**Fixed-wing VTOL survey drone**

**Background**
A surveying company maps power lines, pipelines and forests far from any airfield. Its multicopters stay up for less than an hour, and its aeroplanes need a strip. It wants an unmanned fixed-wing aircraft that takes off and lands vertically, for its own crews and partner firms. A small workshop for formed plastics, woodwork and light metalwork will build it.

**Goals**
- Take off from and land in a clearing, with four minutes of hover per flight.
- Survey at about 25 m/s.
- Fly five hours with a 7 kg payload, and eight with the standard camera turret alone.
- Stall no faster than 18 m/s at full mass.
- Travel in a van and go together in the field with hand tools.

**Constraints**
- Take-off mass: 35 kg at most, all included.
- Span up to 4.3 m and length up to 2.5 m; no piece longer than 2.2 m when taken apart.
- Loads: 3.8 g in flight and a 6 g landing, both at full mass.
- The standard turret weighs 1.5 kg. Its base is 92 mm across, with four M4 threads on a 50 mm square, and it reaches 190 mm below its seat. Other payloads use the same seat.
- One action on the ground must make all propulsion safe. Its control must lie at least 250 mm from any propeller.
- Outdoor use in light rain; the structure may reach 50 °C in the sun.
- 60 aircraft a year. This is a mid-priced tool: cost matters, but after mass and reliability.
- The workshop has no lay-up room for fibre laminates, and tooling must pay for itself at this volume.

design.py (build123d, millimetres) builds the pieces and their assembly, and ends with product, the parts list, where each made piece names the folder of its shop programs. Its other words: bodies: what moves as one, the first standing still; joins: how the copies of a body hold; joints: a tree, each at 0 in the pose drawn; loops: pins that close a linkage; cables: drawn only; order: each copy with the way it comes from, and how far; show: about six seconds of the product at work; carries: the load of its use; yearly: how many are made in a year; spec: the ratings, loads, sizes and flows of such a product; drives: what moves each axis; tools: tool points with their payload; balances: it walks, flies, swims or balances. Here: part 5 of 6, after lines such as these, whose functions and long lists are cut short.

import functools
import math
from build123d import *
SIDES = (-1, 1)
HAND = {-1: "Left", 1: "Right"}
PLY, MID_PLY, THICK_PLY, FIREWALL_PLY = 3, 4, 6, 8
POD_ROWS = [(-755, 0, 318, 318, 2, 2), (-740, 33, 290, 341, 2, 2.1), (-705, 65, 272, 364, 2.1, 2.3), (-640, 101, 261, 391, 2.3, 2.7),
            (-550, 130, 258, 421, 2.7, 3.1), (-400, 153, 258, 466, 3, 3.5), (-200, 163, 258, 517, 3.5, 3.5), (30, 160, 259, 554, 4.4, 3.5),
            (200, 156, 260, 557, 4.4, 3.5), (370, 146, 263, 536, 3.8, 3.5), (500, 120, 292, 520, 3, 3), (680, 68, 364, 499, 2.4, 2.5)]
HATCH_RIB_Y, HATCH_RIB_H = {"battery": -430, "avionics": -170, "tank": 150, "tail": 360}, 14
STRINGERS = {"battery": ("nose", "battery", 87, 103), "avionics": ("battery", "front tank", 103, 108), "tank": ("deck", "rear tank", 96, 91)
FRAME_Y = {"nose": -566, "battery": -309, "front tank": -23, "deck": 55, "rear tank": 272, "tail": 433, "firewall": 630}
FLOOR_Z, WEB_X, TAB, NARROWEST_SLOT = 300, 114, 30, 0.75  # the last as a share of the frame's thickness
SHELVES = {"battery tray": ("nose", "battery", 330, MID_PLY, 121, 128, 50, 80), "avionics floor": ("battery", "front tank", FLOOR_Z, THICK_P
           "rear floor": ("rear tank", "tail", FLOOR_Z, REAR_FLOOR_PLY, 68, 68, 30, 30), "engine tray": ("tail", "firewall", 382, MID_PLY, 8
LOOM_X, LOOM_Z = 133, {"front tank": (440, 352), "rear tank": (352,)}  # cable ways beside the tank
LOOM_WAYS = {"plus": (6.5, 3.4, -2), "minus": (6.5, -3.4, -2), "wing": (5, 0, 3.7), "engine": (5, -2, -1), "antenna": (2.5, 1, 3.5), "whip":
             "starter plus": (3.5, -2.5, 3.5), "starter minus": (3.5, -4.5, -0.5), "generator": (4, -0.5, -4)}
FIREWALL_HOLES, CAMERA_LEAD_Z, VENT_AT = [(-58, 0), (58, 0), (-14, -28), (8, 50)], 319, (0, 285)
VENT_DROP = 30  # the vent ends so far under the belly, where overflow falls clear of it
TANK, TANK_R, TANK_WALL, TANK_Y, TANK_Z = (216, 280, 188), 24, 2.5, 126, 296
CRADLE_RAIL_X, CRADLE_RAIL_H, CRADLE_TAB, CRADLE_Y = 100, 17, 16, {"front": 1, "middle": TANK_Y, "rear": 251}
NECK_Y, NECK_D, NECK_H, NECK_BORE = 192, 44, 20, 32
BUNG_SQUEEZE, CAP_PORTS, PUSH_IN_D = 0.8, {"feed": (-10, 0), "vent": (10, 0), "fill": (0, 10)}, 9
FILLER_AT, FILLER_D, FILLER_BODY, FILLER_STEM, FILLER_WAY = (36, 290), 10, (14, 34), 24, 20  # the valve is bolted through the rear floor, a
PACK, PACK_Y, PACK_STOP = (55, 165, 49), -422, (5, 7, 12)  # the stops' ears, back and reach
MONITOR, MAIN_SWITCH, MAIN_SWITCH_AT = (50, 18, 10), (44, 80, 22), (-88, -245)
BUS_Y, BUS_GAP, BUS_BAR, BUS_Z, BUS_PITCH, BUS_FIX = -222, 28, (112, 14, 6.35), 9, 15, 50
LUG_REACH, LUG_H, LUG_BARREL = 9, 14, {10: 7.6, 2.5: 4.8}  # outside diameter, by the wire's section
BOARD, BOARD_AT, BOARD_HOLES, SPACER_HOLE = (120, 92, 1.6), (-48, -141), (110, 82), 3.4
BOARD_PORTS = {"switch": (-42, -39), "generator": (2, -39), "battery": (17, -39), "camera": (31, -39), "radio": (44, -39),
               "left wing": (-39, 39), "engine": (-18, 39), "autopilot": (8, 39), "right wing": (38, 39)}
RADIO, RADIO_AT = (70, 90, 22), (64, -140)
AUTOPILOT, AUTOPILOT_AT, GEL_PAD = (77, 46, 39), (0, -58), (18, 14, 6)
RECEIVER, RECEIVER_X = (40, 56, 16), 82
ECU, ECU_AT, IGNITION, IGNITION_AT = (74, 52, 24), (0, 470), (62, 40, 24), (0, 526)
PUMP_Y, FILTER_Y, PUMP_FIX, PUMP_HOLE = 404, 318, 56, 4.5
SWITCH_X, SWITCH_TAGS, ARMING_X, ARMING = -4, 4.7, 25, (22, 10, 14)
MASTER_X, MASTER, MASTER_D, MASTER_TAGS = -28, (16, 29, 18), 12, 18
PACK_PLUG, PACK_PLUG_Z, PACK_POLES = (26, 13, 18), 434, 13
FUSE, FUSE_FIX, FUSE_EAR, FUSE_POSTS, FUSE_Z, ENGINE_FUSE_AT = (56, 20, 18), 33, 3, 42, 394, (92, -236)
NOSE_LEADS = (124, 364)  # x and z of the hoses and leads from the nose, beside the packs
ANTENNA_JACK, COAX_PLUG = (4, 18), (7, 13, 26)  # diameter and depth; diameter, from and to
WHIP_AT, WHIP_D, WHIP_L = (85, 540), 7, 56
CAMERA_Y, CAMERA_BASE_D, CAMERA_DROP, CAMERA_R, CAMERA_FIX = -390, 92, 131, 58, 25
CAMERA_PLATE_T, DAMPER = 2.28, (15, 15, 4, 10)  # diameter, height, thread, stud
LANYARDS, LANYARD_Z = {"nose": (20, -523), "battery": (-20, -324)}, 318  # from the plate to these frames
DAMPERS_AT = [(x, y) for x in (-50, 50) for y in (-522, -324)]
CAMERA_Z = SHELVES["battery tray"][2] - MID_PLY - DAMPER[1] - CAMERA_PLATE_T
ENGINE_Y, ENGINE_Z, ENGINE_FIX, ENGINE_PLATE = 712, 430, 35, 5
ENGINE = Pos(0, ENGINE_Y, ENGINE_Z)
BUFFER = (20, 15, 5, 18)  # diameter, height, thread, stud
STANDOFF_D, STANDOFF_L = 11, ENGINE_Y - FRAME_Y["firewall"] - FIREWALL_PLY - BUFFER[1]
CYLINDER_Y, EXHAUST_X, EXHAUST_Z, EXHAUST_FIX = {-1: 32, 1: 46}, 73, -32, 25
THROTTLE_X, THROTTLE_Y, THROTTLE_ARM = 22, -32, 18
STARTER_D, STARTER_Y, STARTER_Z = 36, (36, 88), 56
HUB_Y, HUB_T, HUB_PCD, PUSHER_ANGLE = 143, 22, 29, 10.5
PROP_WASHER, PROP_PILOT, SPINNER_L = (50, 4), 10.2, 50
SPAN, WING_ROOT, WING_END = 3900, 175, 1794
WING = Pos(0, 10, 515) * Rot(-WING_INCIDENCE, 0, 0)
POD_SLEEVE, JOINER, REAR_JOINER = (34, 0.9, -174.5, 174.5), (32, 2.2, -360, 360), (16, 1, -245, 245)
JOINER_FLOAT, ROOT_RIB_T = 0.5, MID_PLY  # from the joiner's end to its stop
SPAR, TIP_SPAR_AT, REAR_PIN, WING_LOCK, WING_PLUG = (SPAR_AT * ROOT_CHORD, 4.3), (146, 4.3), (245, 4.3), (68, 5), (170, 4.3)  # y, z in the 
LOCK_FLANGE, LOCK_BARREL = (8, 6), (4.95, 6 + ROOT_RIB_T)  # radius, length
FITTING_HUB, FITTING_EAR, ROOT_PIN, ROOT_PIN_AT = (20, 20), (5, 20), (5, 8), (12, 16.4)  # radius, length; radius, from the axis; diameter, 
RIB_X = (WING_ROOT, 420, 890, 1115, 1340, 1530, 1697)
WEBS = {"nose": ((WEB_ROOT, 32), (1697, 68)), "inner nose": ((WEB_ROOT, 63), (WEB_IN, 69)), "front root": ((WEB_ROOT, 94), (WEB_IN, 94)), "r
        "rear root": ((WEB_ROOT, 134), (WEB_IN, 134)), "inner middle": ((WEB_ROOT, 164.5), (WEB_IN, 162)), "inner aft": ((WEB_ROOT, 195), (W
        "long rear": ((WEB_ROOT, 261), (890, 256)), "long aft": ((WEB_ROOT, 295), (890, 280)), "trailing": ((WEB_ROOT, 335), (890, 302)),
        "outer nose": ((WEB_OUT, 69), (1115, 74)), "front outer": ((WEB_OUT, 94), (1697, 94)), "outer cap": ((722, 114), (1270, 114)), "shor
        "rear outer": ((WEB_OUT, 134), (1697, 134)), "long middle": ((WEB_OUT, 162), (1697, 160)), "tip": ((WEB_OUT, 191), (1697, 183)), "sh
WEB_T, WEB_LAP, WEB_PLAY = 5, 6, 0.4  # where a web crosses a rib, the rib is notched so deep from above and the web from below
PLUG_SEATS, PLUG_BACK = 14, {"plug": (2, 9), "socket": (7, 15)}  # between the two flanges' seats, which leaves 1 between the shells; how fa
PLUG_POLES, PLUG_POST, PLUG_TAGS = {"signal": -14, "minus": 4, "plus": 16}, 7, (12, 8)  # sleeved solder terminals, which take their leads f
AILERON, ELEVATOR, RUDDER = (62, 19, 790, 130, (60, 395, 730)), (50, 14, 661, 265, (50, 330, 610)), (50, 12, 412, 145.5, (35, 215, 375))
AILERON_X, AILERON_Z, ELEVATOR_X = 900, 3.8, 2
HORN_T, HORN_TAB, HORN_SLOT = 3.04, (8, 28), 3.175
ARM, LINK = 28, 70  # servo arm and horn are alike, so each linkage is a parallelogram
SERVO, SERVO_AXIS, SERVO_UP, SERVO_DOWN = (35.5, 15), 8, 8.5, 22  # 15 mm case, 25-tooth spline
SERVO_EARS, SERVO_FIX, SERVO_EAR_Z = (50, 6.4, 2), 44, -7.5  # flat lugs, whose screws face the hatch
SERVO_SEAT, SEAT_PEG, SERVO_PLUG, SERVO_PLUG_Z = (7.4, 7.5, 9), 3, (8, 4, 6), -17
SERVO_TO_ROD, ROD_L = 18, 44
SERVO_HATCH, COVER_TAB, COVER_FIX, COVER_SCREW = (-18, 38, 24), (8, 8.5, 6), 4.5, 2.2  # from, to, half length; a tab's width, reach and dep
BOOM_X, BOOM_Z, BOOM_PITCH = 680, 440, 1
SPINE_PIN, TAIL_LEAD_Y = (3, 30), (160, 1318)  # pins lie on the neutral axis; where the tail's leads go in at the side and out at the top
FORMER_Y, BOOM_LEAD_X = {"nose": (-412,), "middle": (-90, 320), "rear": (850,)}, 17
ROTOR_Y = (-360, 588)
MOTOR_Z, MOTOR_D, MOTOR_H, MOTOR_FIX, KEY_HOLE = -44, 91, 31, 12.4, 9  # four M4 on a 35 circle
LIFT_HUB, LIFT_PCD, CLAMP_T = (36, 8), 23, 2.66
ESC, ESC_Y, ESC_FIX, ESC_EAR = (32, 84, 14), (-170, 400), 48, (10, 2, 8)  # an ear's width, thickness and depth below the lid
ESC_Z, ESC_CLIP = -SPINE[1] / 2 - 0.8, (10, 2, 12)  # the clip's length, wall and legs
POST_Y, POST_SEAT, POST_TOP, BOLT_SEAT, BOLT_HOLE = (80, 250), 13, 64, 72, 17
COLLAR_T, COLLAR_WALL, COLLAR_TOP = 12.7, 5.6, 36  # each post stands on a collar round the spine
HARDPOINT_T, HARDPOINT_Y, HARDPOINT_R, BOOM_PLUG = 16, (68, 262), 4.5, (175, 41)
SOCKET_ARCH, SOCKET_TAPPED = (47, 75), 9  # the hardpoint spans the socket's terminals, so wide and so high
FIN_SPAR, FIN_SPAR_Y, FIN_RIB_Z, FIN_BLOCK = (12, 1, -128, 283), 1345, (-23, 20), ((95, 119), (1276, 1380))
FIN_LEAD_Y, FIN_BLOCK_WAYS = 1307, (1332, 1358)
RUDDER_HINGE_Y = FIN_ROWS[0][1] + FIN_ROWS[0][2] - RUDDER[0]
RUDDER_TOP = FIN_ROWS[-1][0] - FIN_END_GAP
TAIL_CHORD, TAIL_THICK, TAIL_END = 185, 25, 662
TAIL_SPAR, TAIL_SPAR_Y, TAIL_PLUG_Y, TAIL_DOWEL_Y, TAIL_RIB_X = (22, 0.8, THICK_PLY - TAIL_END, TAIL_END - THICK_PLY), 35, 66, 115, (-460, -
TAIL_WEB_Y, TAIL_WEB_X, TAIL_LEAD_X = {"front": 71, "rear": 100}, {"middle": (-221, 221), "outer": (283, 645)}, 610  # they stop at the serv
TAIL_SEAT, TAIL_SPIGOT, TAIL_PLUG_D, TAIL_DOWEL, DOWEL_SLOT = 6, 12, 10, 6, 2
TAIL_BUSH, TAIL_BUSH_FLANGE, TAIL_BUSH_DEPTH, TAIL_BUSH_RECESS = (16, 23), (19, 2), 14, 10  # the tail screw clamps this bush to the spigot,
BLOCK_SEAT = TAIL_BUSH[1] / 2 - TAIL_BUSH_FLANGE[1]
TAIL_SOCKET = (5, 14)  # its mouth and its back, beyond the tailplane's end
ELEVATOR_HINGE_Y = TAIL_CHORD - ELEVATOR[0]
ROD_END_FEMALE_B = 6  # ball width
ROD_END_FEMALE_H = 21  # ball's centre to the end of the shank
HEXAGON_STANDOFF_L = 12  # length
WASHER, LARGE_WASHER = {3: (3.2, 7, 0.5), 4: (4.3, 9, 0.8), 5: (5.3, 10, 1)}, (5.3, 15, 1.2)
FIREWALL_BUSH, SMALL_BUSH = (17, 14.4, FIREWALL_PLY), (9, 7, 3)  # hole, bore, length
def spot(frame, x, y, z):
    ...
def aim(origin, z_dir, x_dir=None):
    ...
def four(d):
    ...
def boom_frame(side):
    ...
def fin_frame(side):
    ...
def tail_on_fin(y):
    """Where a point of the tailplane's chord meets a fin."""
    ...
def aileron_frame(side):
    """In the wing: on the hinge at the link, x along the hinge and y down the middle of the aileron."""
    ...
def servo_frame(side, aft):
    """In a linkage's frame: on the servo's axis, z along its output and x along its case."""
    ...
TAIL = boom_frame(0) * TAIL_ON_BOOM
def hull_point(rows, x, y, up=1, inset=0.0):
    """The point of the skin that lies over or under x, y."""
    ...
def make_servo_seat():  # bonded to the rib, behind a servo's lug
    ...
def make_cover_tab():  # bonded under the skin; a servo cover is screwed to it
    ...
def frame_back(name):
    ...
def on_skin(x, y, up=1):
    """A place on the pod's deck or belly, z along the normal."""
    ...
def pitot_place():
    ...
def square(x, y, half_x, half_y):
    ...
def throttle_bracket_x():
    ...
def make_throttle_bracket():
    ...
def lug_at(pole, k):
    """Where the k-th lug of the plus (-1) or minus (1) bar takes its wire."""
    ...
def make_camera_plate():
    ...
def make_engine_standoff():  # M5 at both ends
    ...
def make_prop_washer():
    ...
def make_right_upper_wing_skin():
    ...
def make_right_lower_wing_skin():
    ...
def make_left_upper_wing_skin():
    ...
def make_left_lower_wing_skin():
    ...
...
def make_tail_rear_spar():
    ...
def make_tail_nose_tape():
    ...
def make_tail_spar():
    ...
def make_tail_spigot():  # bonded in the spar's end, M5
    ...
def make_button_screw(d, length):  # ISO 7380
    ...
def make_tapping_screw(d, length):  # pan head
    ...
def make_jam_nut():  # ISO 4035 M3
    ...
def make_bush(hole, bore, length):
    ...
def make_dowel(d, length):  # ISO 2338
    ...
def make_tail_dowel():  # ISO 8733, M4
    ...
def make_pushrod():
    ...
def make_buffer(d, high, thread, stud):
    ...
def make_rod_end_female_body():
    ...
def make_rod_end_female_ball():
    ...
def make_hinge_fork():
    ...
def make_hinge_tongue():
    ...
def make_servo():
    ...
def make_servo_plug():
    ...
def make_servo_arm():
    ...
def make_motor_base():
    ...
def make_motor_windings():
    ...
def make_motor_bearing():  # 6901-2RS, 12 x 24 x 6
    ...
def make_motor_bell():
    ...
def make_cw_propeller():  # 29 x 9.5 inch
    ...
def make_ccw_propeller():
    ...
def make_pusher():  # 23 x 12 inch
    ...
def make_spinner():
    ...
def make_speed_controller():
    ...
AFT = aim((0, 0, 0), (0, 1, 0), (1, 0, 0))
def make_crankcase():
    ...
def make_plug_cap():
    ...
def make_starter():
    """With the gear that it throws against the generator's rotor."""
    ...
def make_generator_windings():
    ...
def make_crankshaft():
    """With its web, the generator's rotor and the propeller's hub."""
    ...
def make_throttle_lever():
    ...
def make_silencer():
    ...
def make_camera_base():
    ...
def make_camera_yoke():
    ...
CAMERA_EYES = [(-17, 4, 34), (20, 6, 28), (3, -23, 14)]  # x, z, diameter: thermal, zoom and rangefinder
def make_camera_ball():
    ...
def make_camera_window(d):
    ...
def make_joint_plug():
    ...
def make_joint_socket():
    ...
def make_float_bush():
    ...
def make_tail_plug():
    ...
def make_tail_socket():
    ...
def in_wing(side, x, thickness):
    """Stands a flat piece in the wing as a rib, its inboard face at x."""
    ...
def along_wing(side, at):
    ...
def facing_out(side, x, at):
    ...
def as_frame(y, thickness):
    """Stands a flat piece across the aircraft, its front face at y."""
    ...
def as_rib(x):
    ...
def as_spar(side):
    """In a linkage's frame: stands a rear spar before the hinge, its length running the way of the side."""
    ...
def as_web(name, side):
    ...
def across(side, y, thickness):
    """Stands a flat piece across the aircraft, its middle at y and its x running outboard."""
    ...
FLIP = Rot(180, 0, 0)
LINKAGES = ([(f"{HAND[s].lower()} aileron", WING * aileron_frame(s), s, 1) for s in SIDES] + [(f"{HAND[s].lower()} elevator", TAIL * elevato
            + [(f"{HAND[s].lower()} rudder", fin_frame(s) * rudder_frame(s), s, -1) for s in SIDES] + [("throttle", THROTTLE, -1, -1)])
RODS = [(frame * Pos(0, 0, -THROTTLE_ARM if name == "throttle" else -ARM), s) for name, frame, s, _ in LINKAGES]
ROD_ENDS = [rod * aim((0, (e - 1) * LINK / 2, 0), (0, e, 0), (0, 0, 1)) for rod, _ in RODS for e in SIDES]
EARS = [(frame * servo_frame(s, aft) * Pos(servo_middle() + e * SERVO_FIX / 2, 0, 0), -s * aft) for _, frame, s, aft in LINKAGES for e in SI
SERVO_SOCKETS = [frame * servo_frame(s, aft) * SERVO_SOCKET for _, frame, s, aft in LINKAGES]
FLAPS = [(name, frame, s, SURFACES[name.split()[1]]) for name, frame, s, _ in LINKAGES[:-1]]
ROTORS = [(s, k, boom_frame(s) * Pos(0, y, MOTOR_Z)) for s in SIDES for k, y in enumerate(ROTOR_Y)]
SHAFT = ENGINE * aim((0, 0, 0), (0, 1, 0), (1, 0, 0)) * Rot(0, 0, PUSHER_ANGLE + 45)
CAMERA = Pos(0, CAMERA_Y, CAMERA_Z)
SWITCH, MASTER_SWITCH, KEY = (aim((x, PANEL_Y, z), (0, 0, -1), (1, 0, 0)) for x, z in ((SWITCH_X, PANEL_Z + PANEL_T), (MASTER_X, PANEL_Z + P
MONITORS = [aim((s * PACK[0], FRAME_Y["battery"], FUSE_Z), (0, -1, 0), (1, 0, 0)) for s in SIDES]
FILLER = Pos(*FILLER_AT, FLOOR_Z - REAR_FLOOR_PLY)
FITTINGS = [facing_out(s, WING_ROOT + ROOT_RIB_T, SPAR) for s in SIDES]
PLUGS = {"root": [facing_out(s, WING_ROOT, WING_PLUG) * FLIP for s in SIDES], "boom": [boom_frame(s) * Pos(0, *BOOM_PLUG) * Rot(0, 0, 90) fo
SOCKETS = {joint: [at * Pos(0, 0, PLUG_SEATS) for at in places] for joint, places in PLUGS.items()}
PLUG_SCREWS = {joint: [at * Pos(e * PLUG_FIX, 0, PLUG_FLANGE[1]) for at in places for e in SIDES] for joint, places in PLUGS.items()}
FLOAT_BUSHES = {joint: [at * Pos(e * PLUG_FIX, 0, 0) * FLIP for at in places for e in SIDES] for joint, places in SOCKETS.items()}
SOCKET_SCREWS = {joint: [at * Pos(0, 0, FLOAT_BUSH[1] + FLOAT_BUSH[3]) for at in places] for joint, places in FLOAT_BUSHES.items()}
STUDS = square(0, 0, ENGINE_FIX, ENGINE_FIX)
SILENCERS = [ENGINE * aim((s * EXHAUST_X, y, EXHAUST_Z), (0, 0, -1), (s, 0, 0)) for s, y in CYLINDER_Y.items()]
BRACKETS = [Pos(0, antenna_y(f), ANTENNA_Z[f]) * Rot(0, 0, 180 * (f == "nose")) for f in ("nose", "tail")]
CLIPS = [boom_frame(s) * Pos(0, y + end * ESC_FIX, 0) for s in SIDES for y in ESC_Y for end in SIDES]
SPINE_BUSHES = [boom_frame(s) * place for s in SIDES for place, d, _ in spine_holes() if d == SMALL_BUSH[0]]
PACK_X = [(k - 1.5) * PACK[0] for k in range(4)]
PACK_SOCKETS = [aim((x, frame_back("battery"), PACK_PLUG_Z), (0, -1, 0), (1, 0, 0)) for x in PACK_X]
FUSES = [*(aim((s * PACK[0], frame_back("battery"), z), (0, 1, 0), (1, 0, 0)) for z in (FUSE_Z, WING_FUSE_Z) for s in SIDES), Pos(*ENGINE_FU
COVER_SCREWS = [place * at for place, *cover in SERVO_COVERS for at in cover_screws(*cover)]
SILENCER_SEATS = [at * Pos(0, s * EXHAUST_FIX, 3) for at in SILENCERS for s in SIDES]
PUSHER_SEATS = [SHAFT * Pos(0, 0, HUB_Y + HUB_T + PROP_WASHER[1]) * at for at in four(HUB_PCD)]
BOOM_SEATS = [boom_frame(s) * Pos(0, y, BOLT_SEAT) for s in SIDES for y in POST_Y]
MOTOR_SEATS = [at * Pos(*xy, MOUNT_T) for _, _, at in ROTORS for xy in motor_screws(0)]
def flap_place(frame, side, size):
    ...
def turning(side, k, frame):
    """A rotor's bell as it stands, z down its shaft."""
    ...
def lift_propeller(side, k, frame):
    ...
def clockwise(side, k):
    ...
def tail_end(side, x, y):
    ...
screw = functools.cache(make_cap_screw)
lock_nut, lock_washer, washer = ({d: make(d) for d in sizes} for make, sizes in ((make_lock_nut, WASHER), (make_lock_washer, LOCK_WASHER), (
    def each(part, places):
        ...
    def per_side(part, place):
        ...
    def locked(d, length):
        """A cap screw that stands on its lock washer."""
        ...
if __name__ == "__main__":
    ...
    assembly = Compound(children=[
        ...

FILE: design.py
        # camera
        CAMERA * make_camera_plate(),  # Camera plate-1
        *each(make_buffer(*DAMPER), [Pos(*at, CAMERA_Z + CAMERA_PLATE_T) for at in DAMPERS_AT]),  # Camera damper
        *each(lock_nut[4], [Pos(*at, CAMERA_Z) * FLIP for at in DAMPERS_AT] + [Pos(*at, SHELVES["battery tray"][2]) for at in DAMPERS_AT]),  # Damper nut
        CAMERA * make_camera_base(),  # Camera base-1
        CAMERA * make_camera_yoke(),  # Camera yoke-1
        CAMERA * Pos(0, 0, -CAMERA_DROP) * make_camera_ball(),  # Camera ball-1
        CAMERA * aim((CAMERA_EYES[0][0], -36, CAMERA_EYES[0][1] - CAMERA_DROP), (0, -1, 0)) * make_camera_window(CAMERA_EYES[0][2]),  # Thermal window-1
        CAMERA * aim((CAMERA_EYES[1][0], -36, CAMERA_EYES[1][1] - CAMERA_DROP), (0, -1, 0)) * make_camera_window(CAMERA_EYES[1][2]),  # Zoom window-1
        CAMERA * aim((CAMERA_EYES[2][0], -36, CAMERA_EYES[2][1] - CAMERA_DROP), (0, -1, 0)) * make_camera_window(CAMERA_EYES[2][2]),  # Rangefinder window-1
        *each(screw(4, 10), [CAMERA * Pos(*at, CAMERA_PLATE_T) for at in square(0, 0, CAMERA_FIX, CAMERA_FIX)]),  # Camera screw
        # engine
        *each(make_bush(*FIREWALL_BUSH), [aim((x, frame_back("firewall"), ENGINE_Z + z), (0, 1, 0)) for x, z in FIREWALL_HOLES]),  # Firewall bush
        *each(make_buffer(*BUFFER), [aim((x, frame_back("firewall"), ENGINE_Z + z), (0, 1, 0)) for x, z in STUDS]),  # Engine buffer
        *each(washer[5], [aim((x, FRAME_Y["firewall"], ENGINE_Z + z), (0, -1, 0)) for x, z in STUDS]),  # Buffer washer
        *each(lock_nut[5], [aim((x, FRAME_Y["firewall"] - 1, ENGINE_Z + z), (0, -1, 0)) for x, z in STUDS]),  # Buffer nut
        *each(make_engine_standoff(), [ENGINE * aim((x, -STANDOFF_L, z), (0, 1, 0)) for x, z in STUDS]),  # Engine standoff
        *each(screw(5, 16), [ENGINE * aim((x, ENGINE_PLATE, z), (0, 1, 0)) for x, z in STUDS]),  # Engine screw
        ENGINE * make_crankcase(),  # Crankcase-1
        *per_side(make_plug_cap(), lambda s: ENGINE * aim((s * 108, CYLINDER_Y[s], 0), (s, 0, 0), (0, -1, 0))),  # Plug cap
        ENGINE * Pos(0, 0, STARTER_Z) * AFT * make_starter(),  # Starter-1
        SHAFT * make_generator_windings(),  # Generator windings-1
        SHAFT * make_crankshaft(),  # Crankshaft-1
        ENGINE * aim((0, THROTTLE_Y, 0), (1, 0, 0), (0, 0, 1)) * make_throttle_lever(),  # Throttle lever-1
        as_rib(throttle_bracket_x()) * make_throttle_bracket(),  # Throttle bracket-1
        *each(make_silencer(), SILENCERS),  # Silencer
        *each(lock_washer[4], SILENCER_SEATS),  # Silencer washer
        *each(locked(4, 10), SILENCER_SEATS),  # Silencer screw
        SHAFT * Pos(0, 0, HUB_Y + HUB_T / 2) * Rot(0, 0, -45) * FLIP * make_pusher(),  # Pusher-1
        SHAFT * Pos(0, 0, HUB_Y + HUB_T) * make_prop_washer(),  # Prop washer-1
        *each(lock_washer[5], PUSHER_SEATS),  # Pusher lock washer
        *each(locked(5, 35), PUSHER_SEATS),  # Pusher screw
        SHAFT * Pos(0, 0, HUB_Y + HUB_T + PROP_WASHER[1]) * make_spinner(),  # Spinner-1
        SHAFT * Pos(0, 0, HUB_Y + HUB_T + PROP_WASHER[1] + SPINNER_L - 10) * screw(5, 45),  # Spinner screw-1
        # wings
        WING * make_left_upper_wing_skin(),  # Left upper wing skin-1
        WING * make_left_lower_wing_skin(),  # Left lower wing skin-1
        WING * make_right_upper_wing_skin(),  # Right upper wing skin-1
        WING * make_right_lower_wing_skin(),  # Right lower wing skin-1
        WING * make_left_wing_tip(),  # Left wing tip-1
        WING * make_right_wing_tip(),  # Right wing tip-1
        WING * make_left_aileron_servo_cover(),  # Left aileron servo cover-1
        WING * make_right_aileron_servo_cover(),  # Right aileron servo cover-1
        *per_side(make_root_tube(), lambda s: along_wing(s, SPAR)),  # Root tube
        *per_side(make_joiner_stop(), lambda s: facing_out(s, JOINER[3] + JOINER_FLOAT, SPAR)),  # Joiner stop
        *per_side(make_outer_spar(), lambda s: along_wing(s, SPAR)),  # Outer spar
        *per_side(make_tip_spar(), lambda s: along_wing(s, TIP_SPAR_AT)),  # Tip spar
        *per_side(make_rear_sleeve(), lambda s: along_wing(s, REAR_PIN)),  # Rear sleeve
        *each(make_root_fitting(), FITTINGS),  # Root fitting
        *each(make_dowel(*ROOT_PIN), [at * aim((e * ROOT_PIN_AT[1], 0, ROOT_PIN_AT[0]), (e, 0, 0)) for at in FITTINGS for e in SIDES]),  # Root pin
        *per_side(make_root_rib(), lambda s: in_wing(s, RIB_X[0], ROOT_RIB_T)),  # Root rib
        *per_side(make_inner_rib(), lambda s: in_wing(s, RIB_X[1], PLY)),  # Inner rib
        *per_side(make_aileron_root_rib(), lambda s: in_wing(s, RIB_X[2], PLY)),  # Aileron root rib
        *per_side(make_middle_rib(), lambda s: in_wing(s, RIB_X[3], PLY)),  # Middle rib
        *per_side(make_spar_end_rib(), lambda s: in_wing(s, RIB_X[4], PLY)),  # Spar end rib
        *per_side(make_outer_rib(), lambda s: in_wing(s, RIB_X[5], PLY)),  # Outer rib
        *per_side(make_tip_rib(), lambda s: in_wing(s, RIB_X[6], PLY)),  # Tip rib
        *per_side(make_aileron_servo_rib(), lambda s: WING * aileron_frame(s) * as_rib(-s * (SERVO_TO_ROD + PLY / 2) - PLY / 2)),  # Aileron servo rib
        *per_side(make_nose_web(), lambda s: as_web("nose", s)),  # Nose web
        *per_side(make_inner_nose_web(), lambda s: as_web("inner nose", s)),  # Inner nose web
        *per_side(make_front_root_web(), lambda s: as_web("front root", s)),  # Front root web
        *per_side(make_root_cap_web(), lambda s: as_web("root cap", s)),  # Root cap web
        *per_side(make_rear_root_web(), lambda s: as_web("rear root", s)),  # Rear root web
        *per_side(make_inner_middle_web(), lambda s: as_web("inner middle", s)),  # Inner middle web
        *per_side(make_inner_aft_web(), lambda s: as_web("inner aft", s)),  # Inner aft web
        *per_side(make_inner_rear_web(), lambda s: as_web("inner rear", s)),  # Inner rear web
        *per_side(make_long_rear_web(), lambda s: as_web("long rear", s)),  # Long rear web
        *per_side(make_long_aft_web(), lambda s: as_web("long aft", s)),  # Long aft web
        *per_side(make_trailing_web(), lambda s: as_web("trailing", s)),  # Trailing web
        *per_side(make_outer_nose_web(), lambda s: as_web("outer nose", s)),  # Outer nose web
        *per_side(make_front_outer_web(), lambda s: as_web("front outer", s)),  # Front outer web
        *per_side(make_outer_cap_web(), lambda s: as_web("outer cap", s)),  # Outer cap web
        *per_side(make_rear_outer_web(), lambda s: as_web("rear outer", s)),  # Rear outer web
        *per_side(make_short_middle_web(), lambda s: as_web("short middle", s)),  # Short middle web
        *per_side(make_long_middle_web(), lambda s: as_web("long middle", s)),  # Long middle web
        *per_side(make_short_rear_web(), lambda s: as_web("short rear", s)),  # Short rear web
        *per_side(make_tip_web(), lambda s: as_web("tip", s)),  # Tip web
        WING * make_left_nose_tape(),  # Left nose tape-1
        WING * make_right_nose_tape(),  # Right nose tape-1
        *per_side(make_wing_rear_spar(), lambda s: WING * aileron_frame(s) * Pos(-s * AILERON[3], 0, 0) * as_spar(s)),  # Wing rear spar
        *per_side(make_hardpoint(), lambda s: boom_frame(s) * as_rib(0)),  # Hardpoint
        *per_side(make_wing_lock_nut(), lambda s: facing_out(s, WING_ROOT + ROOT_RIB_T + LOCK_FLANGE[1], WING_LOCK) * FLIP),  # Wing lock nut
        *each(make_joint_plug(), PLUGS["root"]),  # Root plug
        *each(screw(3, 10), PLUG_SCREWS["root"]),  # Root plug screw
        *each(make_joint_socket(), SOCKETS["boom"]),  # Boom socket
        *each(make_float_bush(), FLOAT_BUSHES["boom"]),  # Boom float bush
        *each(screw(3, 10), SOCKET_SCREWS["boom"]),  # Boom socket screw
        # booms
        *per_side(make_upper_boom_shell(), boom_frame),  # Upper boom shell
        *per_side(make_lower_boom_shell(), boom_frame),  # Lower boom shell
        *per_side(make_left_seam_tape(), boom_frame),  # Left seam tape
        *per_side(make_right_seam_tape(), boom_frame),  # Right seam tape
        *per_side(make_spine(), boom_frame),  # Spine
        *per_side(make_saddle(), boom_frame),  # Saddle
        *per_side(make_tail_cone(), boom_frame),  # Tail cone
        *per_side(make_nose_former(), lambda s: boom_frame(s) * as_frame(FORMER_Y["nose"][0], PLY)),  # Nose former
        *each(make_middle_former(), [boom_frame(s) * as_frame(y, PLY) for s in SIDES for y in FORMER_Y["middle"]]),  # Middle former
        *per_side(make_rear_former(), lambda s: boom_frame(s) * as_frame(FORMER_Y["rear"][0], PLY)),  # Rear former
        *each(make_boom_post(), [boom_frame(s) * Pos(0, y, 0) for s in SIDES for y in POST_Y]),  # Boom post
        *each(make_spine_collar(), [boom_frame(s) * as_frame(y - COLLAR_T / 2, COLLAR_T) for s in SIDES for y in POST_Y]),  # Spine collar
        *each(make_dowel(*SPINE_PIN), [boom_frame(s) * aim((-SPINE_PIN[1] / 2, y, 0), (1, 0, 0)) for s in SIDES for y in spine_pins()]),  # Spine pin
        *each(lock_washer[6], BOOM_SEATS),  # Boom washer
        *each(locked(6, 50), BOOM_SEATS),  # Boom bolt
        *each(make_bush(*SMALL_BUSH), SPINE_BUSHES),  # Spine bush
        *each(make_joint_plug(), PLUGS["boom"]),  # Boom plug
        *each(make_tapping_screw(2.9, 9.5), PLUG_SCREWS["boom"]),  # Boom plug screw
        *each(make_speed_controller(), [boom_frame(s) * Pos(0, y, ESC_Z) for s in SIDES for y in ESC_Y]),  # Speed controller
        *each(make_controller_clip(), CLIPS),  # Controller clip
        *each(make_tapping_screw(2.9, 9.5), [at * Pos(0, 0, ESC_Z - sum(ESC_EAR[1:])) * FLIP for at in CLIPS]),  # Controller screw
        # lift rotors
        *each(make_motor_mount(), [at for _, _, at in ROTORS]),  # Motor mount
        *each(make_motor_base(), [at * FLIP for _, _, at in ROTORS]),  # Motor base
        *each(make_motor_windings(), [at * FLIP for _, _, at in ROTORS]),  # Motor windings
        *each(make_motor_bearing(), [at * FLIP * Pos(0, 0, z) for _, _, at in ROTORS for z in (2, 16)]),  # Motor bearing
        *each(make_motor_bell(), [turning(*rotor) for rotor in ROTORS]),  # Motor bell
        *each(lock_washer[4], MOTOR_SEATS),  # Motor washer
        *each(locked(4, 8), MOTOR_SEATS),  # Motor screw
        *each(make_cw_propeller(), [lift_propeller(*rotor) for rotor in ROTORS if clockwise(*rotor[:2])]),  # CW propeller
        *each(make_ccw_propeller(), [lift_propeller(*rotor) for rotor in ROTORS if not clockwise(*rotor[:2])]),  # CCW propeller
        *each(make_propeller_clamp(), [turning(*rotor) * Pos(0, 0, MOTOR_H + LIFT_HUB[1]) for rotor in ROTORS]),  # Propeller clamp
        *each(screw(3, 16), [turning(*rotor) * Pos(0, 0, MOTOR_H + LIFT_HUB[1] + CLAMP_T) * at for rotor in ROTORS for at in four(LIFT_PCD)]),  # Propeller screw
        # fins
        fin_frame(-1) * make_left_inner_fin_skin(),  # Left inner fin skin-1
        fin_frame(-1) * make_left_outer_fin_skin(),  # Left outer fin skin-1
        fin_frame(1) * make_right_inner_fin_skin(),  # Right inner fin skin-1
        fin_frame(1) * make_right_outer_fin_skin(),  # Right outer fin skin-1
        fin_frame(-1) * make_left_rudder_servo_cover(),  # Left rudder servo cover-1
        fin_frame(1) * make_right_rudder_servo_cover(),  # Right rudder servo cover-1
        *per_side(make_fin_top_cap(), fin_frame),  # Fin top cap
        *per_side(make_fin_foot_cap(), fin_frame),  # Fin foot cap
        *per_side(make_fin_block(), fin_frame),  # Fin block
        *per_side(make_tail_bush(), lambda s: tail_end(s, BOOM_X - TAIL_BUSH[1] / 2, TAIL_SPAR_Y)),  # Tail bush
        *per_side(make_upper_fin_tape(), fin_frame),  # Upper fin tape
        *per_side(make_lower_fin_tape(), fin_frame),  # Lower fin tape
        *per_side(make_fin_spar(), lambda s: fin_frame(s) * Pos(0, FIN_SPAR_Y, 0)),  # Fin spar
        *each(make_fin_root_rib(), [fin_frame(s) * as_rib(z) for s in SIDES for z in FIN_RIB_Z]),  # Fin root rib
        *per_side(make_fin_servo_rib(), lambda s: fin_frame(s) * Pos(FIN_SERVO_Z + PLY / 2, 0, 0) * Rot(0, 90 + 90 * s, 0) * as_rib(-PLY / 2)),  # Fin servo rib
        *per_side(make_fin_rear_spar(), lambda s: fin_frame(s) * Pos(RUDDER_TOP, RUDDER_HINGE_Y, 0) * as_spar(-1)),  # Fin rear spar
        *per_side(make_tail_socket(), lambda s: tail_end(s, TAIL_END + TAIL_SOCKET[0], TAIL_PLUG_Y)),  # Tail socket
        # tailplane
        TAIL * make_upper_tail_skin(),  # Upper tail skin-1
        TAIL * make_lower_tail_skin(),  # Lower tail skin-1
        TAIL * make_left_elevator_servo_cover(),  # Left elevator servo cover-1
        TAIL * make_right_elevator_servo_cover(),  # Right elevator servo cover-1
        TAIL * Pos(0, TAIL_SPAR_Y, 0) * make_tail_spar(),  # Tail spar-1
        TAIL * make_tail_nose_tape(),  # Tail nose tape-1
        TAIL * Pos(0, ELEVATOR_HINGE_Y, 0) * as_spar(1) * make_tail_rear_spar(),  # Tail rear spar-1
        *each(make_tail_rib(), [TAIL * as_rib(x) for x in TAIL_RIB_X]),  # Tail rib
        *per_side(make_tail_servo_rib(), lambda s: TAIL * as_rib(s * (ELEVATOR_X + ELEVATOR[3] - SERVO_TO_ROD - PLY / 2) - PLY / 2)),  # Tail servo rib
        *per_side(make_tail_end_rib(), lambda s: TAIL * as_rib(s * (TAIL_END - THICK_PLY / 2) - THICK_PLY / 2)),  # Tail end rib
        TAIL * across(1, TAIL_WEB_Y["front"], WEB_T) * make_front_middle_tail_web(),  # Front middle tail web-1
        TAIL * across(1, TAIL_WEB_Y["rear"], WEB_T) * make_rear_middle_tail_web(),  # Rear middle tail web-1
        *per_side(make_front_outer_tail_web(), lambda s: TAIL * across(s, TAIL_WEB_Y["front"], WEB_T)),  # Front outer tail web
        *per_side(make_rear_outer_tail_web(), lambda s: TAIL * across(s, TAIL_WEB_Y["rear"], WEB_T)),  # Rear outer tail web
        *per_side(make_tail_spigot(), lambda s: tail_end(s, TAIL_SPAR[3], TAIL_SPAR_Y)),  # Tail spigot
        *per_side(make_tail_dowel(), lambda s: tail_end(s, BOOM_X + BLOCK_SEAT, TAIL_DOWEL_Y)),  # Tail dowel
        *per_side(washer[4], lambda s: tail_end(s, BOOM_X + BLOCK_SEAT, TAIL_DOWEL_Y)),  # Dowel washer
        *per_side(make_button_screw(4, 6), lambda s: tail_end(s, BOOM_X + BLOCK_SEAT + WASHER[4][2], TAIL_DOWEL_Y)),  # Dowel screw
        *per_side(make_tail_plug(), lambda s: tail_end(s, TAIL_END, TAIL_PLUG_Y)),  # Tail plug
        *per_side(lock_washer[5], lambda s: tail_end(s, BOOM_X + TAIL_SEAT, TAIL_SPAR_Y)),  # Tail washer
        *per_side(locked(5, 16), lambda s: tail_end(s, BOOM_X + TAIL_SEAT, TAIL_SPAR_Y)),  # Tail screw
        # control surfaces and linkages
        *each(make_aileron(), [flap_place(*flap[1:]) for flap in FLAPS[:2]]),  # Aileron
        *each(make_elevator(), [flap_place(*flap[1:]) for flap in FLAPS[2:4]]),  # Elevator
        *each(make_rudder(), [flap_place(*flap[1:]) for flap in FLAPS[4:]]),  # Rudder
        *each(make_horn(), [frame * as_rib(-s * (ROD_END_FEMALE_B + HORN_T) / 2 - HORN_T / 2) for _, frame, s, _ in FLAPS]),  # Horn
        *each(make_hinge_fork(), [flap_place(*flap[1:]) * Pos(x, 0, 0) * AFT for flap in FLAPS for x in flap[3][4]]),  # Hinge fork
        *each(make_hinge_tongue(), [flap_place(*flap[1:]) * Pos(x, 0, 0) * AFT for flap in FLAPS for x in flap[3][4]]),  # Hinge tongue
        *each(make_servo(), [frame * servo_frame(s, aft) for _, frame, s, aft in LINKAGES]),  # Servo
        *each(make_servo_arm(), [frame * aim((-s * SERVO_TO_ROD, -LINK, 0), (s, 0, 0), (0, 0, -1)) for _, frame, s, _ in LINKAGES]),  # Servo arm
        *each(make_servo_plug(), SERVO_SOCKETS),  # Servo plug
        *each(make_tapping_screw(2.9, 9.5), [ear * aim((0, out * SERVO_EARS[2] / 2, SERVO_EAR_Z), (0, out, 0)) for ear, out in EARS]),  # Servo screw
        *each(make_servo_seat(), [ear * Pos(0, -out * (SERVO_EARS[2] + SERVO_SEAT[1]) / 2, -PLY) for ear, out in EARS]),  # Servo seat
        *each(make_cover_tab(), COVER_SCREWS),  # Cover tab
        *each(make_tapping_screw(COVER_SCREW, 6.5), COVER_SCREWS),  # Cover screw
        *each(make_pushrod(), [rod * Pos(0, (ROD_L - LINK) / 2, 0) * AFT for rod, _ in RODS]),  # Pushrod
        *each(make_jam_nut(), [at * Pos(0, 0, -ROD_END_FEMALE_H) * FLIP for at in ROD_ENDS]),  # Jam nut
        *each(make_rod_end_female_body(), ROD_ENDS),  # Rod end
        *each(make_rod_end_female_ball(), ROD_ENDS),  # Rod end ball
        *each(screw(3, 10), [rod * aim((s * ROD_END_FEMALE_B / 2, y, 0), (s, 0, 0)) for rod, s in RODS for y in (-LINK, 0)]),  # Link screw
    ])


# ---------------------------------------------------------------- cables and hoses
# Rotor bus, 44.4 V, 125 A in hover and 280 A at most: two strings of two packs, each with a 125 A fuse, through the main switch to two covered bus bars; all in 10 mm2.
# Each field joint has one 150 A contact a pole, with one 10 mm2 lead; at the boom's plug the two controllers' leads share its solder cup.
# Stop: the arming plug under the nose closes two loops. One holds the main switch on and the other carries the ignition's 8 V, so pulling it cuts rotors and spark.
# The small toggle switch beside it cuts the spark alone.
# The master switch beside them lies in the main switch's tap. With it off and the key out, avionics, servos and fuel pump are dead, and the packs are plugged in without a load.
# The packs are charged on the ground only. A monitor on each string reads every cell and both thermistors, and the main switch reads the current; the autopilot lands on their word.
# Power board, two supplies joined by diodes, either of which carries it alone: the generator's regulator, 52 V 5 A, and the main switch's tap, 44.4 V, behind 10 A and the master switch.
# A damper across its inlet keeps the ringing of the leads, when the master switch closes, under the converters' 65 V.
# It has eleven 5 A converters, each behind its own 2 A fuse: 8.3 V for each of the six flight servos (1 A at rated torque, 3 A stalled), 8.3 V for throttle servo and ignition (2 A),
# 12 V for camera and radio (2.7 A), 12 V for engine controller and pump (2.1 A), and 5 V twice, main and backup, for the autopilot and the receivers (1 A).
# Lift motors, 36 A in hover and 70 A at most: each has three 4 mm2 phases from its 120 A speed controller, which brakes it; 10 mm2 runs to each boom's socket and 4 mm2 on to each controller.
# Aileron, elevator and rudder servos and the controllers' signals: autopilot, power board, wing loom, and their own leads beyond the field joints.
# Throttle servo, engine controller and ignition: the engine loom.
# The grey looms are sheathed, and hold the supplies, returns and signals of their plugs.
# Pump, injector, crank sensor and starter: the engine controller. Pitot and static hoses, monitors, current sensor, receivers and radio: the autopilot. Camera: the radio.

RED, DARK, LOOM, COAX, HOSE = "#b02018 rubber", "black rubber", "#6a6e74 rubber", "#8a5a2c plastic", "#d8c040 rubber"
PAIR, TRIPLE, PHASES = (RED, DARK), (RED, DARK, "#e08020 rubber"), (DARK, DARK, DARK)  # supply and return; the same with a signal; a motor's leads
cables = []

def lead(d, finish, *corners):
    """A cable along straight runs, each corner rounded as widely as its runs allow. With several finishes it is a bundle of cores, d across in all."""
    points, cores = [Vector(p) for p in corners], [finish] if isinstance(finish, str) else finish
    runs = [b - a for a, b in zip(points, points[1:])]
    turns = [0, *(math.tan(math.radians(a.get_angle(b)) / 2) for a, b in zip(runs, runs[1:])), 0]
    widest = [run.length / max(a + b, 0.01) for run, a, b in zip(runs, turns, turns[1:])]
    back = [0, *(turn * min(a, b, 10 * d) for turn, a, b in zip(turns[1:], widest, widest[1:])), 0]
    core, stations, across = d * {1: 1, 2: 0.5, 3: 0.46}[len(cores)], [], Plane((0, 0, 0), z_dir=runs[0]).x_dir
    for k, along in enumerate(run.normalized() for run in runs):
        if turns[k] > 1e-6:
            across = across.rotate(Axis((0, 0, 0), runs[k - 1].cross(along)), runs[k - 1].get_angle(along))
        for p in (points[k] + along * back[k], points[k + 1] - along * back[k + 1]):
            if not stations or (p - stations[-1].origin).length > 0.5:
                stations.append(Plane(p, across, along))
    for colour, at in zip(cores, PolarLocations((d - core) / 2, len(cores)).local_locations):
        cables.append({"d": round(core, 1), "finish": colour, "through": [["airframe", list((s.location * at).position), list(s.z_dir)] for s in stations]})


def within(frame, *points):
    return [spot(frame, *p) for p in points]


def lug(pole, k, rise):
    """The k-th lug from the left on the plus (-1) or minus (1) bar, and a point over it."""
    (x, y), z = lug_at(pole, k), FLOOR_Z + BUS_Z + BUS_BAR[2] + LUG_H
    return [(x, BUS_Y + y, z), (x, BUS_Y + y, z + rise)]


def port(name, rise, aside=0.0):
    x, y, z = BOARD_AT[0] + BOARD_PORTS[name][0] + aside, BOARD_AT[1] + BOARD_PORTS[name][1], FLOOR_Z + HEXAGON_STANDOFF_L + BOARD[2]
    return [(x, y, z), (x, y, z + rise)]


def socket(at, floor, size, x, y, rise):
    """A socket in a module's lid, and a point over it."""
    return [(at[0] + x, at[1] + y, floor + size[2] - 4), (at[0] + x, at[1] + y, floor + size[2] + rise)]


on_autopilot = functools.partial(socket, AUTOPILOT_AT, FLOOR_Z + GEL_PAD[2], AUTOPILOT)
on_radio = functools.partial(socket, RADIO_AT, FLOOR_Z, RADIO)
on_main_switch = functools.partial(socket, MAIN_SWITCH_AT, FLOOR_Z, MAIN_SWITCH)
on_ecu = functools.partial(socket, ECU_AT, SHELVES["engine tray"][2], ECU)
on_ignition = functools.partial(socket, IGNITION_AT, SHELVES["engine tray"][2], IGNITION)


def on_receiver(side, y, rise):
    return socket((side * RECEIVER_X, AUTOPILOT_AT[1]), FLOOR_Z, RECEIVER, 0, y, rise)


def past_tank(side, name):
    """Through the lower grommets, from front to rear."""
    _, out, up = LOOM_WAYS[name]
    return [(side * (LOOM_X + out), y, LOOM_Z["rear tank"][0] + up) for y in (FRAME_Y["front tank"] - 24, FRAME_Y["rear tank"] + 24)]


def past_packs(side, out, up):
    """From the nose along the wall of the pack bay, so that the packs lift out freely."""
    x, z = NOSE_LEADS
    return [(side * (v + out), y, z + rise + up) for v, y, rise in ((50, -596, -4), (74, -552, -4), (x - 4, -518, -4), (x, -470, 0), (x, -284, 0))]


def to_servo(i, run):
    """A point behind the i-th servo's plug, and the plug's back."""
    return within(SERVO_SOCKETS[i], *[(0, 0, SERVO_PLUG[2] + v) for v in (run, 0)])


def firewall_hole(k, x=0.0, z=0.0, ahead=18, behind=18):
    return [(FIREWALL_HOLES[k][0] + x, y, ENGINE_Z + FIREWALL_HOLES[k][1] + z) for y in (FRAME_Y["firewall"] - ahead, frame_back("firewall") + behind)]


# Packs, main switch and bus bars
def behind_socket(k, pole, run):
    """The plus (-1) or minus (1) pole of the k-th pack's socket, and a point behind it."""
    return within(PACK_SOCKETS[k], *[(pole * PACK_POLES / 2, 0, -14 - v) for v in (0, run)])


def on_fuse(k, end, rise):
    return within(FUSES[k], *[(end * FUSE_POSTS / 2, 0, FUSE[2] + v) for v in (0, rise)])


def on_stud(x, y, rise):
    """A power terminal on the main switch, and a point over it."""
    return [(MAIN_SWITCH_AT[0] + x, MAIN_SWITCH_AT[1] + y, FLOOR_Z + MAIN_SWITCH[2] + v) for v in (0, rise)]


def on_key(x, rise):
    return within(KEY, *[(x, 0, -ARMING[2] - v) for v in (0, rise)])


def on_toggle(tag, rise):
    return within(SWITCH, *[(tag * SWITCH_TAGS / 2, 0, -14 - v) for v in (0, rise)])


def on_master(tag, rise):
    return within(MASTER_SWITCH, *[(0, tag * MASTER_TAGS / 2, -MASTER[2] - 8 - v) for v in (0, rise)])


def on_terminal(at, half, name, run, aft=0.0):
    """The end of a terminal of a field joint's plug or socket, and a point behind it."""
    return within(at, *[(PLUG_POLES[name] + aft, 0, (PLUG_BACK[half][1] + v) * (1 if half == "socket" else -1)) for v in (0, run)])


def beside_terminal(half, name, side, aft=0.0):
    """In a boom's frame: where a lead meets a terminal from the left or right."""
    z = BOOM_PLUG[1] + (PLUG_SEATS + PLUG_BACK[half][1] - 4 if half == "socket" else 2.5 - PLUG_BACK[half][1])
    return side * (PLUG_TAGS[1] if name == "signal" else PLUG_POST) / 2, BOOM_PLUG[0] + PLUG_POLES[name] + aft, z


PACK_TOP = SHELVES["battery tray"][2] + PACK[2]
for centre in PACK_X:
    for pole, finish in zip(SIDES, PAIR):
        x = centre + pole * PACK_POLES / 2
        lead(6.5, finish, (x, -366, PACK_TOP), (x, -366, PACK_PLUG_Z), (x, FRAME_Y["battery"] - 2 - PACK_PLUG[2], PACK_PLUG_Z))
for string, monitor in enumerate(MONITORS):  # each fuse links the two packs of its string
    for pole, finish in zip(SIDES, PAIR):
        lead(6.5, finish, *behind_socket(2 * string + (pole < 0), pole, 24), *on_fuse(string, -pole, 20)[::-1])
        end, over = within(monitor, *[(pole * 11, MONITOR[1] / 2 + v, MONITOR[2] / 2) for v in (0, 12)])
        lead(2, LOOM, (end.X, -352, PACK_TOP), (end.X, -352, over.Z), over, end)  # balance lead and thermistor
lead(6.5, DARK, *behind_socket(1, 1, 50), (-7.5, -199, 420), lug(1, 2, 0)[0])
lead(6.5, DARK, *behind_socket(3, 1, 60), (7.5, -199, 412), lug(1, 3, 0)[0])
lead(6.5, RED, *behind_socket(0, -1, 22), on_stud(-1, -25, 0)[0])
lead(6.5, RED, *behind_socket(2, -1, 36), (-10, -256, 412), *on_stud(-1, -12, 90)[::-1])
lead(6.5, RED, *on_stud(12, 0, 62), *lug(-1, 2, 55)[::-1])
lead(6.5, RED, *on_stud(12, -13, 74), *lug(-1, 3, 67)[::-1])
lead(3.5, DARK, *lug(1, 1, 18), *on_main_switch(12, 18, 25)[::-1])
lead(2.5, DARK, *on_main_switch(13.5, 30, 18), (-46, -196, 341), *port("battery", 27, 1.5)[::-1])

# The controls under the nose; their leads lie in a loop, so that the panel can be let down
lead(3, PAIR, *on_key(5, 62), (-10, -668, 346), (-44, -650, 352), *past_packs(-1, 0, 2), (-122, -240, 366), *on_main_switch(-12, 18, 36)[::-1])
lead(1.5, RED, *on_toggle(1, 16), *on_key(-7, 18)[::-1])
lead(1.5, RED, *on_toggle(-1, 40), (-22, -666, 330), (-52, -650, 340), *past_packs(-1, 0.8, -2.3), (-126, -204, 358), *port("switch", 36, -1.25)[::-1])
lead(1.5, RED, *on_key(-3, 52), (-12, -666, 337), (-44, -650, 344), *past_packs(-1, -0.8, -2.3), (-124, -206, 360), *port("switch", 40, 1.25)[::-1])
lead(2.5, RED, *on_master(1, 20), (-34, -666, 322), (-62, -650, 336), *past_packs(-1, 2.2, -0.1), (-130, -196, 366), (-84, -194, 366), *on_main_switch(10.5, 30, 40)[::-1])
lead(2.5, RED, *on_master(-1, 36), (-16, -654, 354), (-36, -640, 360), *past_packs(-1, -2.2, -0.1), (-116, -246, 372), (-104, -212, 378), *port("battery", 60, -1.5)[::-1])

# Wings, booms and tail
for i, s in enumerate(SIDES):
    boom, outer = boom_frame(s), 5 * i
    lead(6.5, RED, *lug(-1, outer, 22), (s * 37.5, -226, 392), *on_fuse(2 + i, -s, 62)[::-1])
    feeds = {"plus": (RED, [*on_fuse(2 + i, s, 36), (s * 136, -170, 440)]), "minus": (DARK, [*lug(1, outer, 30), (s * 108, -160, 404)]), "wing": (LOOM, port(f"{HAND[s].lower()} wing", 125))}
    for (name, (finish, start)), pole in zip(feeds.items(), ("plus", "minus", "signal")):
        (d, out, up), (end, behind) = LOOM_WAYS[name], on_terminal(SOCKETS["root"][i], "socket", pole, 23)
        x, z = s * (LOOM_X + out), LOOM_Z["front tank"][0] + up
        lead(d, finish, *start, (x, -62, z), (x, behind.Y - 26, z), behind, end)
        entry = beside_terminal("socket", pole, -s)  # on between the webs
        lead(min(d, 4) if finish == LOOM else d, finish, *on_terminal(PLUGS["root"][i], "plug", pole, 20), *within(boom, (-s * 40, *entry[1:]), entry))
    aileron, over = WING * aileron_frame(s) * servo_frame(s, 1), (BOOM_PLUG[0] + PLUG_POLES["signal"] - 4, SOCKET_ARCH[1] - 2.5)
    lead(2.5, TRIPLE, *on_terminal(PLUGS["root"][i], "plug", "signal", 20, -4.5), spot(WING, s * 420, 146, 8), *within(boom, (-s * 30, *over), (s * 30, *over)), spot(WING, s * 890, 147, 5),
         *within(aileron, (-41, 0, -33), (SERVO[0] + 12, 0, -33)), *to_servo(i, 14))
    for end, esc, rotor, former in zip(SIDES, ESC_Y, ROTOR_Y, FORMER_Y["middle"]):  # forward along the spine's right side, and aft along its left
        for (pole, d, finish), z, entry in zip((("signal", 2.5, PAIR), ("minus", 4.5, DARK), ("plus", 4.5, RED))[::end], (-1, 5, 11), (31, 22, 12)):
            start = _, y, _ = beside_terminal("plug", pole, -end, 4 * (pole == "signal"))
            lead(d, finish, *within(boom, start, (-end * 19, y, 25), (-end * 19, y + end * 12, z), (-end * 19, former - end * 50, z), (-end * BOOM_LEAD_X, former - end * 14, z), (-end * BOOM_LEAD_X, former + end * 14, z),
                                    (-end * 13.3, esc - end * entry, z), (-end * 13.3, esc - end * entry, ESC_Z)))
        for x, start, z, aft in ((1, 22, 2, 2.5), (1, 32, -4, -2.5), (-1, 32, -4, 0)):  # round the mount, and down through the notches in its floor
            lead(4.5, DARK, *within(boom, (x * 13.3, esc + end * start, ESC_Z), (x * 15, esc + end * start, z), (x * 24, rotor - end * 60, z), (x * 24, rotor + end * aft, z), (x * 14, rotor + end * aft, MOTOR_Z)))
    (plug_z, plug_y), rudder = tail_on_fin(TAIL_PLUG_Y), SERVO_SOCKETS[4 + i]
    servo_z, (way_in, way_out) = spot(boom.inverse(), *rudder.position).Z, TAIL_LEAD_Y
    for v, branch in ((-1.4, [*within(boom, (1.4, plug_y, 60), (s * 3, plug_y, 88), (s * 3, plug_y, plug_z)), tail_end(s, TAIL_END + TAIL_SOCKET[1], TAIL_PLUG_Y).position]),
                      (1.4, [*within(boom, (-1.4, way_out, 40), (0, FIN_LEAD_Y, 80), (0, FIN_LEAD_Y, servo_z), (8.5, FIN_SPAR_Y - 10, servo_z), (8.5, FIN_SPAR_Y + 6, servo_z)), to_servo(4 + i, 0)[1]])):
        x, _, z = beside_terminal("plug", "signal", -1)
        lead(2.5, TRIPLE, *within(boom, (x, way_in + v, z), (-20, way_in + v, 24), (-20, way_in + v, 0), (2 - v, way_in + v, 0), (2 - v, way_in + 30, 8), (-v, 700, 8), (-v, way_out, -8),
                                  (-v, way_out, 30)), *branch)
    lead(2.5, TRIPLE, *within(TAIL, (s * (TAIL_END - 14), TAIL_PLUG_Y, 0), (s * (TAIL_LEAD_X - 10), TAIL_PLUG_Y, 0), (s * (TAIL_LEAD_X + 10), TAIL_DOWEL_Y, 0)), *to_servo(2 + i, 16.5))

# Avionics
lead(5, LOOM, *port("autopilot", 62), *on_autopilot(-13, -13, 30)[::-1])
lead(3, PAIR, *port("radio", 30), *on_radio(0, -35, 22)[::-1])
lead(3, LOOM, *on_radio(0, 35, 46), *on_autopilot(13, -13, 24)[::-1])
lead(2.5, LOOM, *on_main_switch(0, 30, 48), (-84, -110, 372), *on_autopilot(-13, 13, 16)[::-1])
for s, monitor in zip(SIDES, MONITORS):
    lead(3, TRIPLE, *on_receiver(s, 0, 44), *on_autopilot(s * 26, 13, 16)[::-1])
    lead(2.5, LOOM, *within(monitor, *[(0, -MONITOR[1] / 2 - v, MONITOR[2] / 2) for v in (0, 28)]), (s * 57, -222, 354), (s * 50, -150, 356), *on_autopilot(s * 26, -13, 16)[::-1])
for x, finish, end in ((-3, PAIR, [(-15, -262, 338), (-17, -200, 338), *port("camera", 24)[::-1]]), (3, LOOM, [(72, -262, 328), (70, -190, 332), *on_radio(-20, -35, 14)[::-1]])):
    lead(3, finish, (x, CAMERA_Y, CAMERA_Z), (x, CAMERA_Y + 8, CAMERA_LEAD_Z), (x, -292, CAMERA_LEAD_Z), *end)
for x, port_y in zip(SIDES, (-13, 13)):  # total and static pressure
    lead(3, "clear", *within(pitot_place(), (x * 1.5, 0, -12), (x * 1.5, 0, -26)), *past_packs(1, x * 1.6, 1), (138 + x * 2, -240, 376), (138 + x * 2, -130, 382), (110, port_y - 64, 394), *on_autopilot(0, port_y, 50)[::-1])
lead(2.5, COAX, *within(BRACKETS[0], *[(0, 0, -COAX_PLUG[2] - v) for v in (0, 14)]), *past_packs(1, 0, -1.8)[1:], (138, -240, 372), (138, -130, 376), *on_receiver(1, -18, 60)[::-1])
# this one lies in a loop, so that the hatch can be lifted and unplugged
lead(2.5, COAX, *on_receiver(-1, -18, 44), (-132, -80, 360), *past_tank(-1, "antenna"), (-90, 340, 470), (40, 340, 480), (40, 410, 460), *within(BRACKETS[1], *[(0, 0, -COAX_PLUG[2] - v) for v in (24, 0)]))
for s in SIDES:
    whip = on_skin(s * WHIP_AT[0], WHIP_AT[1])
    lead(2.5, COAX, *on_radio(s * 20, 35, 26 + 26 * (s < 0)), (s * 128, -124, 360), *past_tank(s, "whip"), (s * 70, 410, 444), (s * 64, 470, 444), *within(whip, (0, 0, -34), (0, 0, -10)))
for frame, (x, y) in LANYARDS.items():  # steel cords with a stop at each end, which catch the camera if its dampers tear
    lead(1.5, "stainless steel", (x, y, CAMERA_Z), (x, y, LANYARD_Z + 4), (x, (y + FRAME_Y[frame]) / 2, LANYARD_Z), (x, FRAME_Y[frame] if y > FRAME_Y[frame] else frame_back(frame), LANYARD_Z))

# Engine
lead(5, LOOM, *port("engine", 30), (-80, -114, 350), (-128, -110, 350), *past_tank(-1, "engine"), (-50, 405, 428), *on_ecu(-22, -16, 24)[::-1])
lead(3.5, RED, *lug(-1, 4, 16), (60, -262, 346), *on_fuse(4, -1, 26)[::-1])
lead(3.5, RED, *on_fuse(4, 1, 28), (124, -190, 354), *past_tank(1, "starter plus"), (50, 405, 428), *on_ecu(22, -16, 22)[::-1])
lead(3.5, DARK, *lug(1, 4, 18), (44, -184, 348), (112, -176, 350), *past_tank(1, "starter minus"), (44, 405, 420), *on_ecu(16, -16, 14)[::-1])
lead(4, LOOM, *on_ecu(26, 0, 30), (58, 405, 428), *past_tank(1, "generator")[::-1], (122, -150, 340), (0, -166, 348), *port("generator", 40)[::-1])
lead(3, TRIPLE, *on_ecu(4, 16, 16), *on_ignition(0, -10, 16)[::-1])
lead(2.5, TRIPLE, *on_ecu(22, 16, 26), (4, 530, 434), *to_servo(6, 22))
lead(3, PAIR, *on_ecu(0, -16, 16), (0, PUMP_Y, 420), (0, PUMP_Y, FLOOR_Z + 31))
for k, (s, y) in enumerate(CYLINDER_Y.items()):
    lead(5, DARK, *on_ignition(s * 18, 10, 22), *firewall_hole(k, ahead=30, behind=26), *within(ENGINE, (s * 127, y - 58, 0), (s * 127, y - 22, 0)))
lead(5, PHASES, *on_ecu(4, 0, 62), *firewall_hole(3, 3, 1.5, ahead=50), *within(ENGINE, (30, 10, 68), (36, 64, 68), (22, 70, 30), (20, 87, 22)))
lead(4, PAIR, *on_ecu(-8, 16, 52), *firewall_hole(3, -2.5, 2.5, ahead=50), *within(ENGINE, (0, 0, STARTER_Z), (0, STARTER_Y[0], STARTER_Z)))
lead(2.5, PAIR, *on_ecu(-28, 0, 12), (-46, 486, 418), (-46, 560, 410), *firewall_hole(2, 2.5, 2.5), spot(ENGINE, -3, -19.2, -22))
lead(2.5, TRIPLE, *on_ecu(-22, 16, 44), *firewall_hole(3, -3, -2, ahead=50), *within(ENGINE, (-16, 6, 50), (-26, 66, 40), (-17, 70, 26)))
CAP_TOP, FILTER_Z, PUMP_Z = TANK_Z + TANK[2] + NECK_H + 17, FLOOR_Z + 12, FLOOR_Z + 16


def on_cap(name):
    return [(CAP_PORTS[name][0], NECK_Y + CAP_PORTS[name][1], CAP_TOP + v) for v in (0, 24)]


lead(5, HOSE, *on_cap("feed"), (-20, 254, 521), (-50, FILTER_Y, 456), (-72, FILTER_Y, FILTER_Z), (-35, FILTER_Y, FILTER_Z))
lead(5, HOSE, (35, FILTER_Y, FILTER_Z), (76, FILTER_Y, FILTER_Z), (76, PUMP_Y, PUMP_Z), (49, PUMP_Y, PUMP_Z))
lead(5, HOSE, (-49, PUMP_Y, PUMP_Z), (-72, PUMP_Y, PUMP_Z), (-62, PUMP_Y, 402), (-52, 480, 400), (-44, 566, 396), *firewall_hole(2, -1.5, -1.5), spot(ENGINE, -3, -19.2, -25.5))
lead(5, HOSE, *on_cap("vent"), (14, 250, 530), (*VENT_AT, 480), hull_point(POD_ROWS, *VENT_AT, -1) - Vector(0, 0, VENT_DROP))
lead(5, HOSE, *on_cap("fill"), (-2, 256, 524), (-10, 300, 480), *within(FILLER, *[(0, 0, FILLER_STEM + v) for v in (110, 0)]))


# ---------------------------------------------------------------- product

GREY, BLACK = "#cfdae3 paint", "black plastic"


def made(material, finish, *names):
    return {name: {"folder": name.lower().replace(" ", "_"), "material": material, "finish": finish} for name in names}


def standard(what, *names, **more):
    return {name: {"bought": what, **more} for name in names}


def unit(name, what, material, finish, grams, threads=(), **more):
    return {name: {"bought": what, "material": material, "finish": finish, "grams": grams, **({"threads": list(threads)} if threads else {}), **more}}


def thread(d, start, end, male=False, pitch=None):
    return {"male": male, "d": d, "pitch": pitch or {3: 0.5, 4: 0.7, 5: 0.8, 6: 1}[d], "from": list(start), "to": list(end)}


def studs(d, high, size, stud):
    return [thread(size, (0, 0, 0), (0, 0, -stud), True), thread(size, (0, 0, high), (0, 0, high + 10), True)]


def handed(*names):
    return [f"{HAND[s]} {name}" for name in names for s in SIDES]


SERVO_UNIT = "digital servo, 15 mm case, metal gears, magnetic sensor, 8.4 V, 2.4 N m, flat lugs, with socket and aluminium arm"
MOTOR_UNIT = "brushless outrunner motor 8120, 120 KV, 12 cells, 42 A, 72 A and 3.2 kW for a minute, with sealed bearings"
ENGINE_UNIT = "two-stroke opposed twin petrol engine, 60 cc, 5 kW, fuel injected, with starter motor and generator"
CAMERA_UNIT = "two-axis camera turret actuator, 12 V 20 W: 30x zoom, 640 x 512 thermal, laser rangefinder"
HINGE_UNIT, ROD_END_UNIT = "hinge point 4.8 mm", "female rod end M3, right-hand, bore 3, 2.4 kN"
CONNECTOR, PACK_CONNECTOR = "blind-mate drawer connector, 60 V, two 7 mm power contacts of 150 A and 12 signal contacts", "keyed battery connector, 8 mm contacts, 110 A, 180 A peak"
SEAL_STRIP, TAPE, SEALANT = "self-adhesive soft EPDM foam strip 5 x 3.2", "woven glass tape, laid in adhesive", "polysulphide sealant for fuel tanks"
WING_WEBS, HATCH_RIBS = [f"{name.capitalize()} web" for name in WEBS], {bay: f"{bay.capitalize()} hatch rib" for bay in HATCH_RIB_Y}
HATCH_STRINGERS, BEARER_NAMES = {bay: f"{bay.capitalize()} stringer" for bay in STRINGERS}, [f"{which.capitalize()} cradle bearer" for which in CRADLE_Y]
TAIL_WEBS = {f"{which.capitalize()} {bay} tail web": 1 + (bay == "outer") for which in TAIL_WEB_Y for bay in TAIL_WEB_X}
PIECES = {
    **made("ABS", GREY, "Pod belly", "Pod deck", "Front hatch", "Rear hatch", "Upper boom shell", "Lower boom shell", "Upper tail skin", "Lower tail skin",
           *handed("upper wing skin", "lower wing skin", "inner fin skin", "outer fin skin")),
    **made("PA12", GREY, "Switch panel", "Saddle", "Tail cone", "Fin top cap", "Fin foot cap", *handed("wing tip", "front fairing", "rear fairing", "aileron servo cover", "elevator servo cover")),
    **made("PA12", BLACK, "Front tongue", "Rear tongue", "Front latch bar", "Rear latch bar", "Antenna bracket", "Antenna cup", "Bus carrier", "Bus cover", "Panel ring", "Tank block", "Fin block",
           "Cover tab", "Servo seat", "Controller clip", *handed("rudder servo cover")),
    "Tray seat": made("PA12", BLACK, "Servo seat")["Servo seat"],
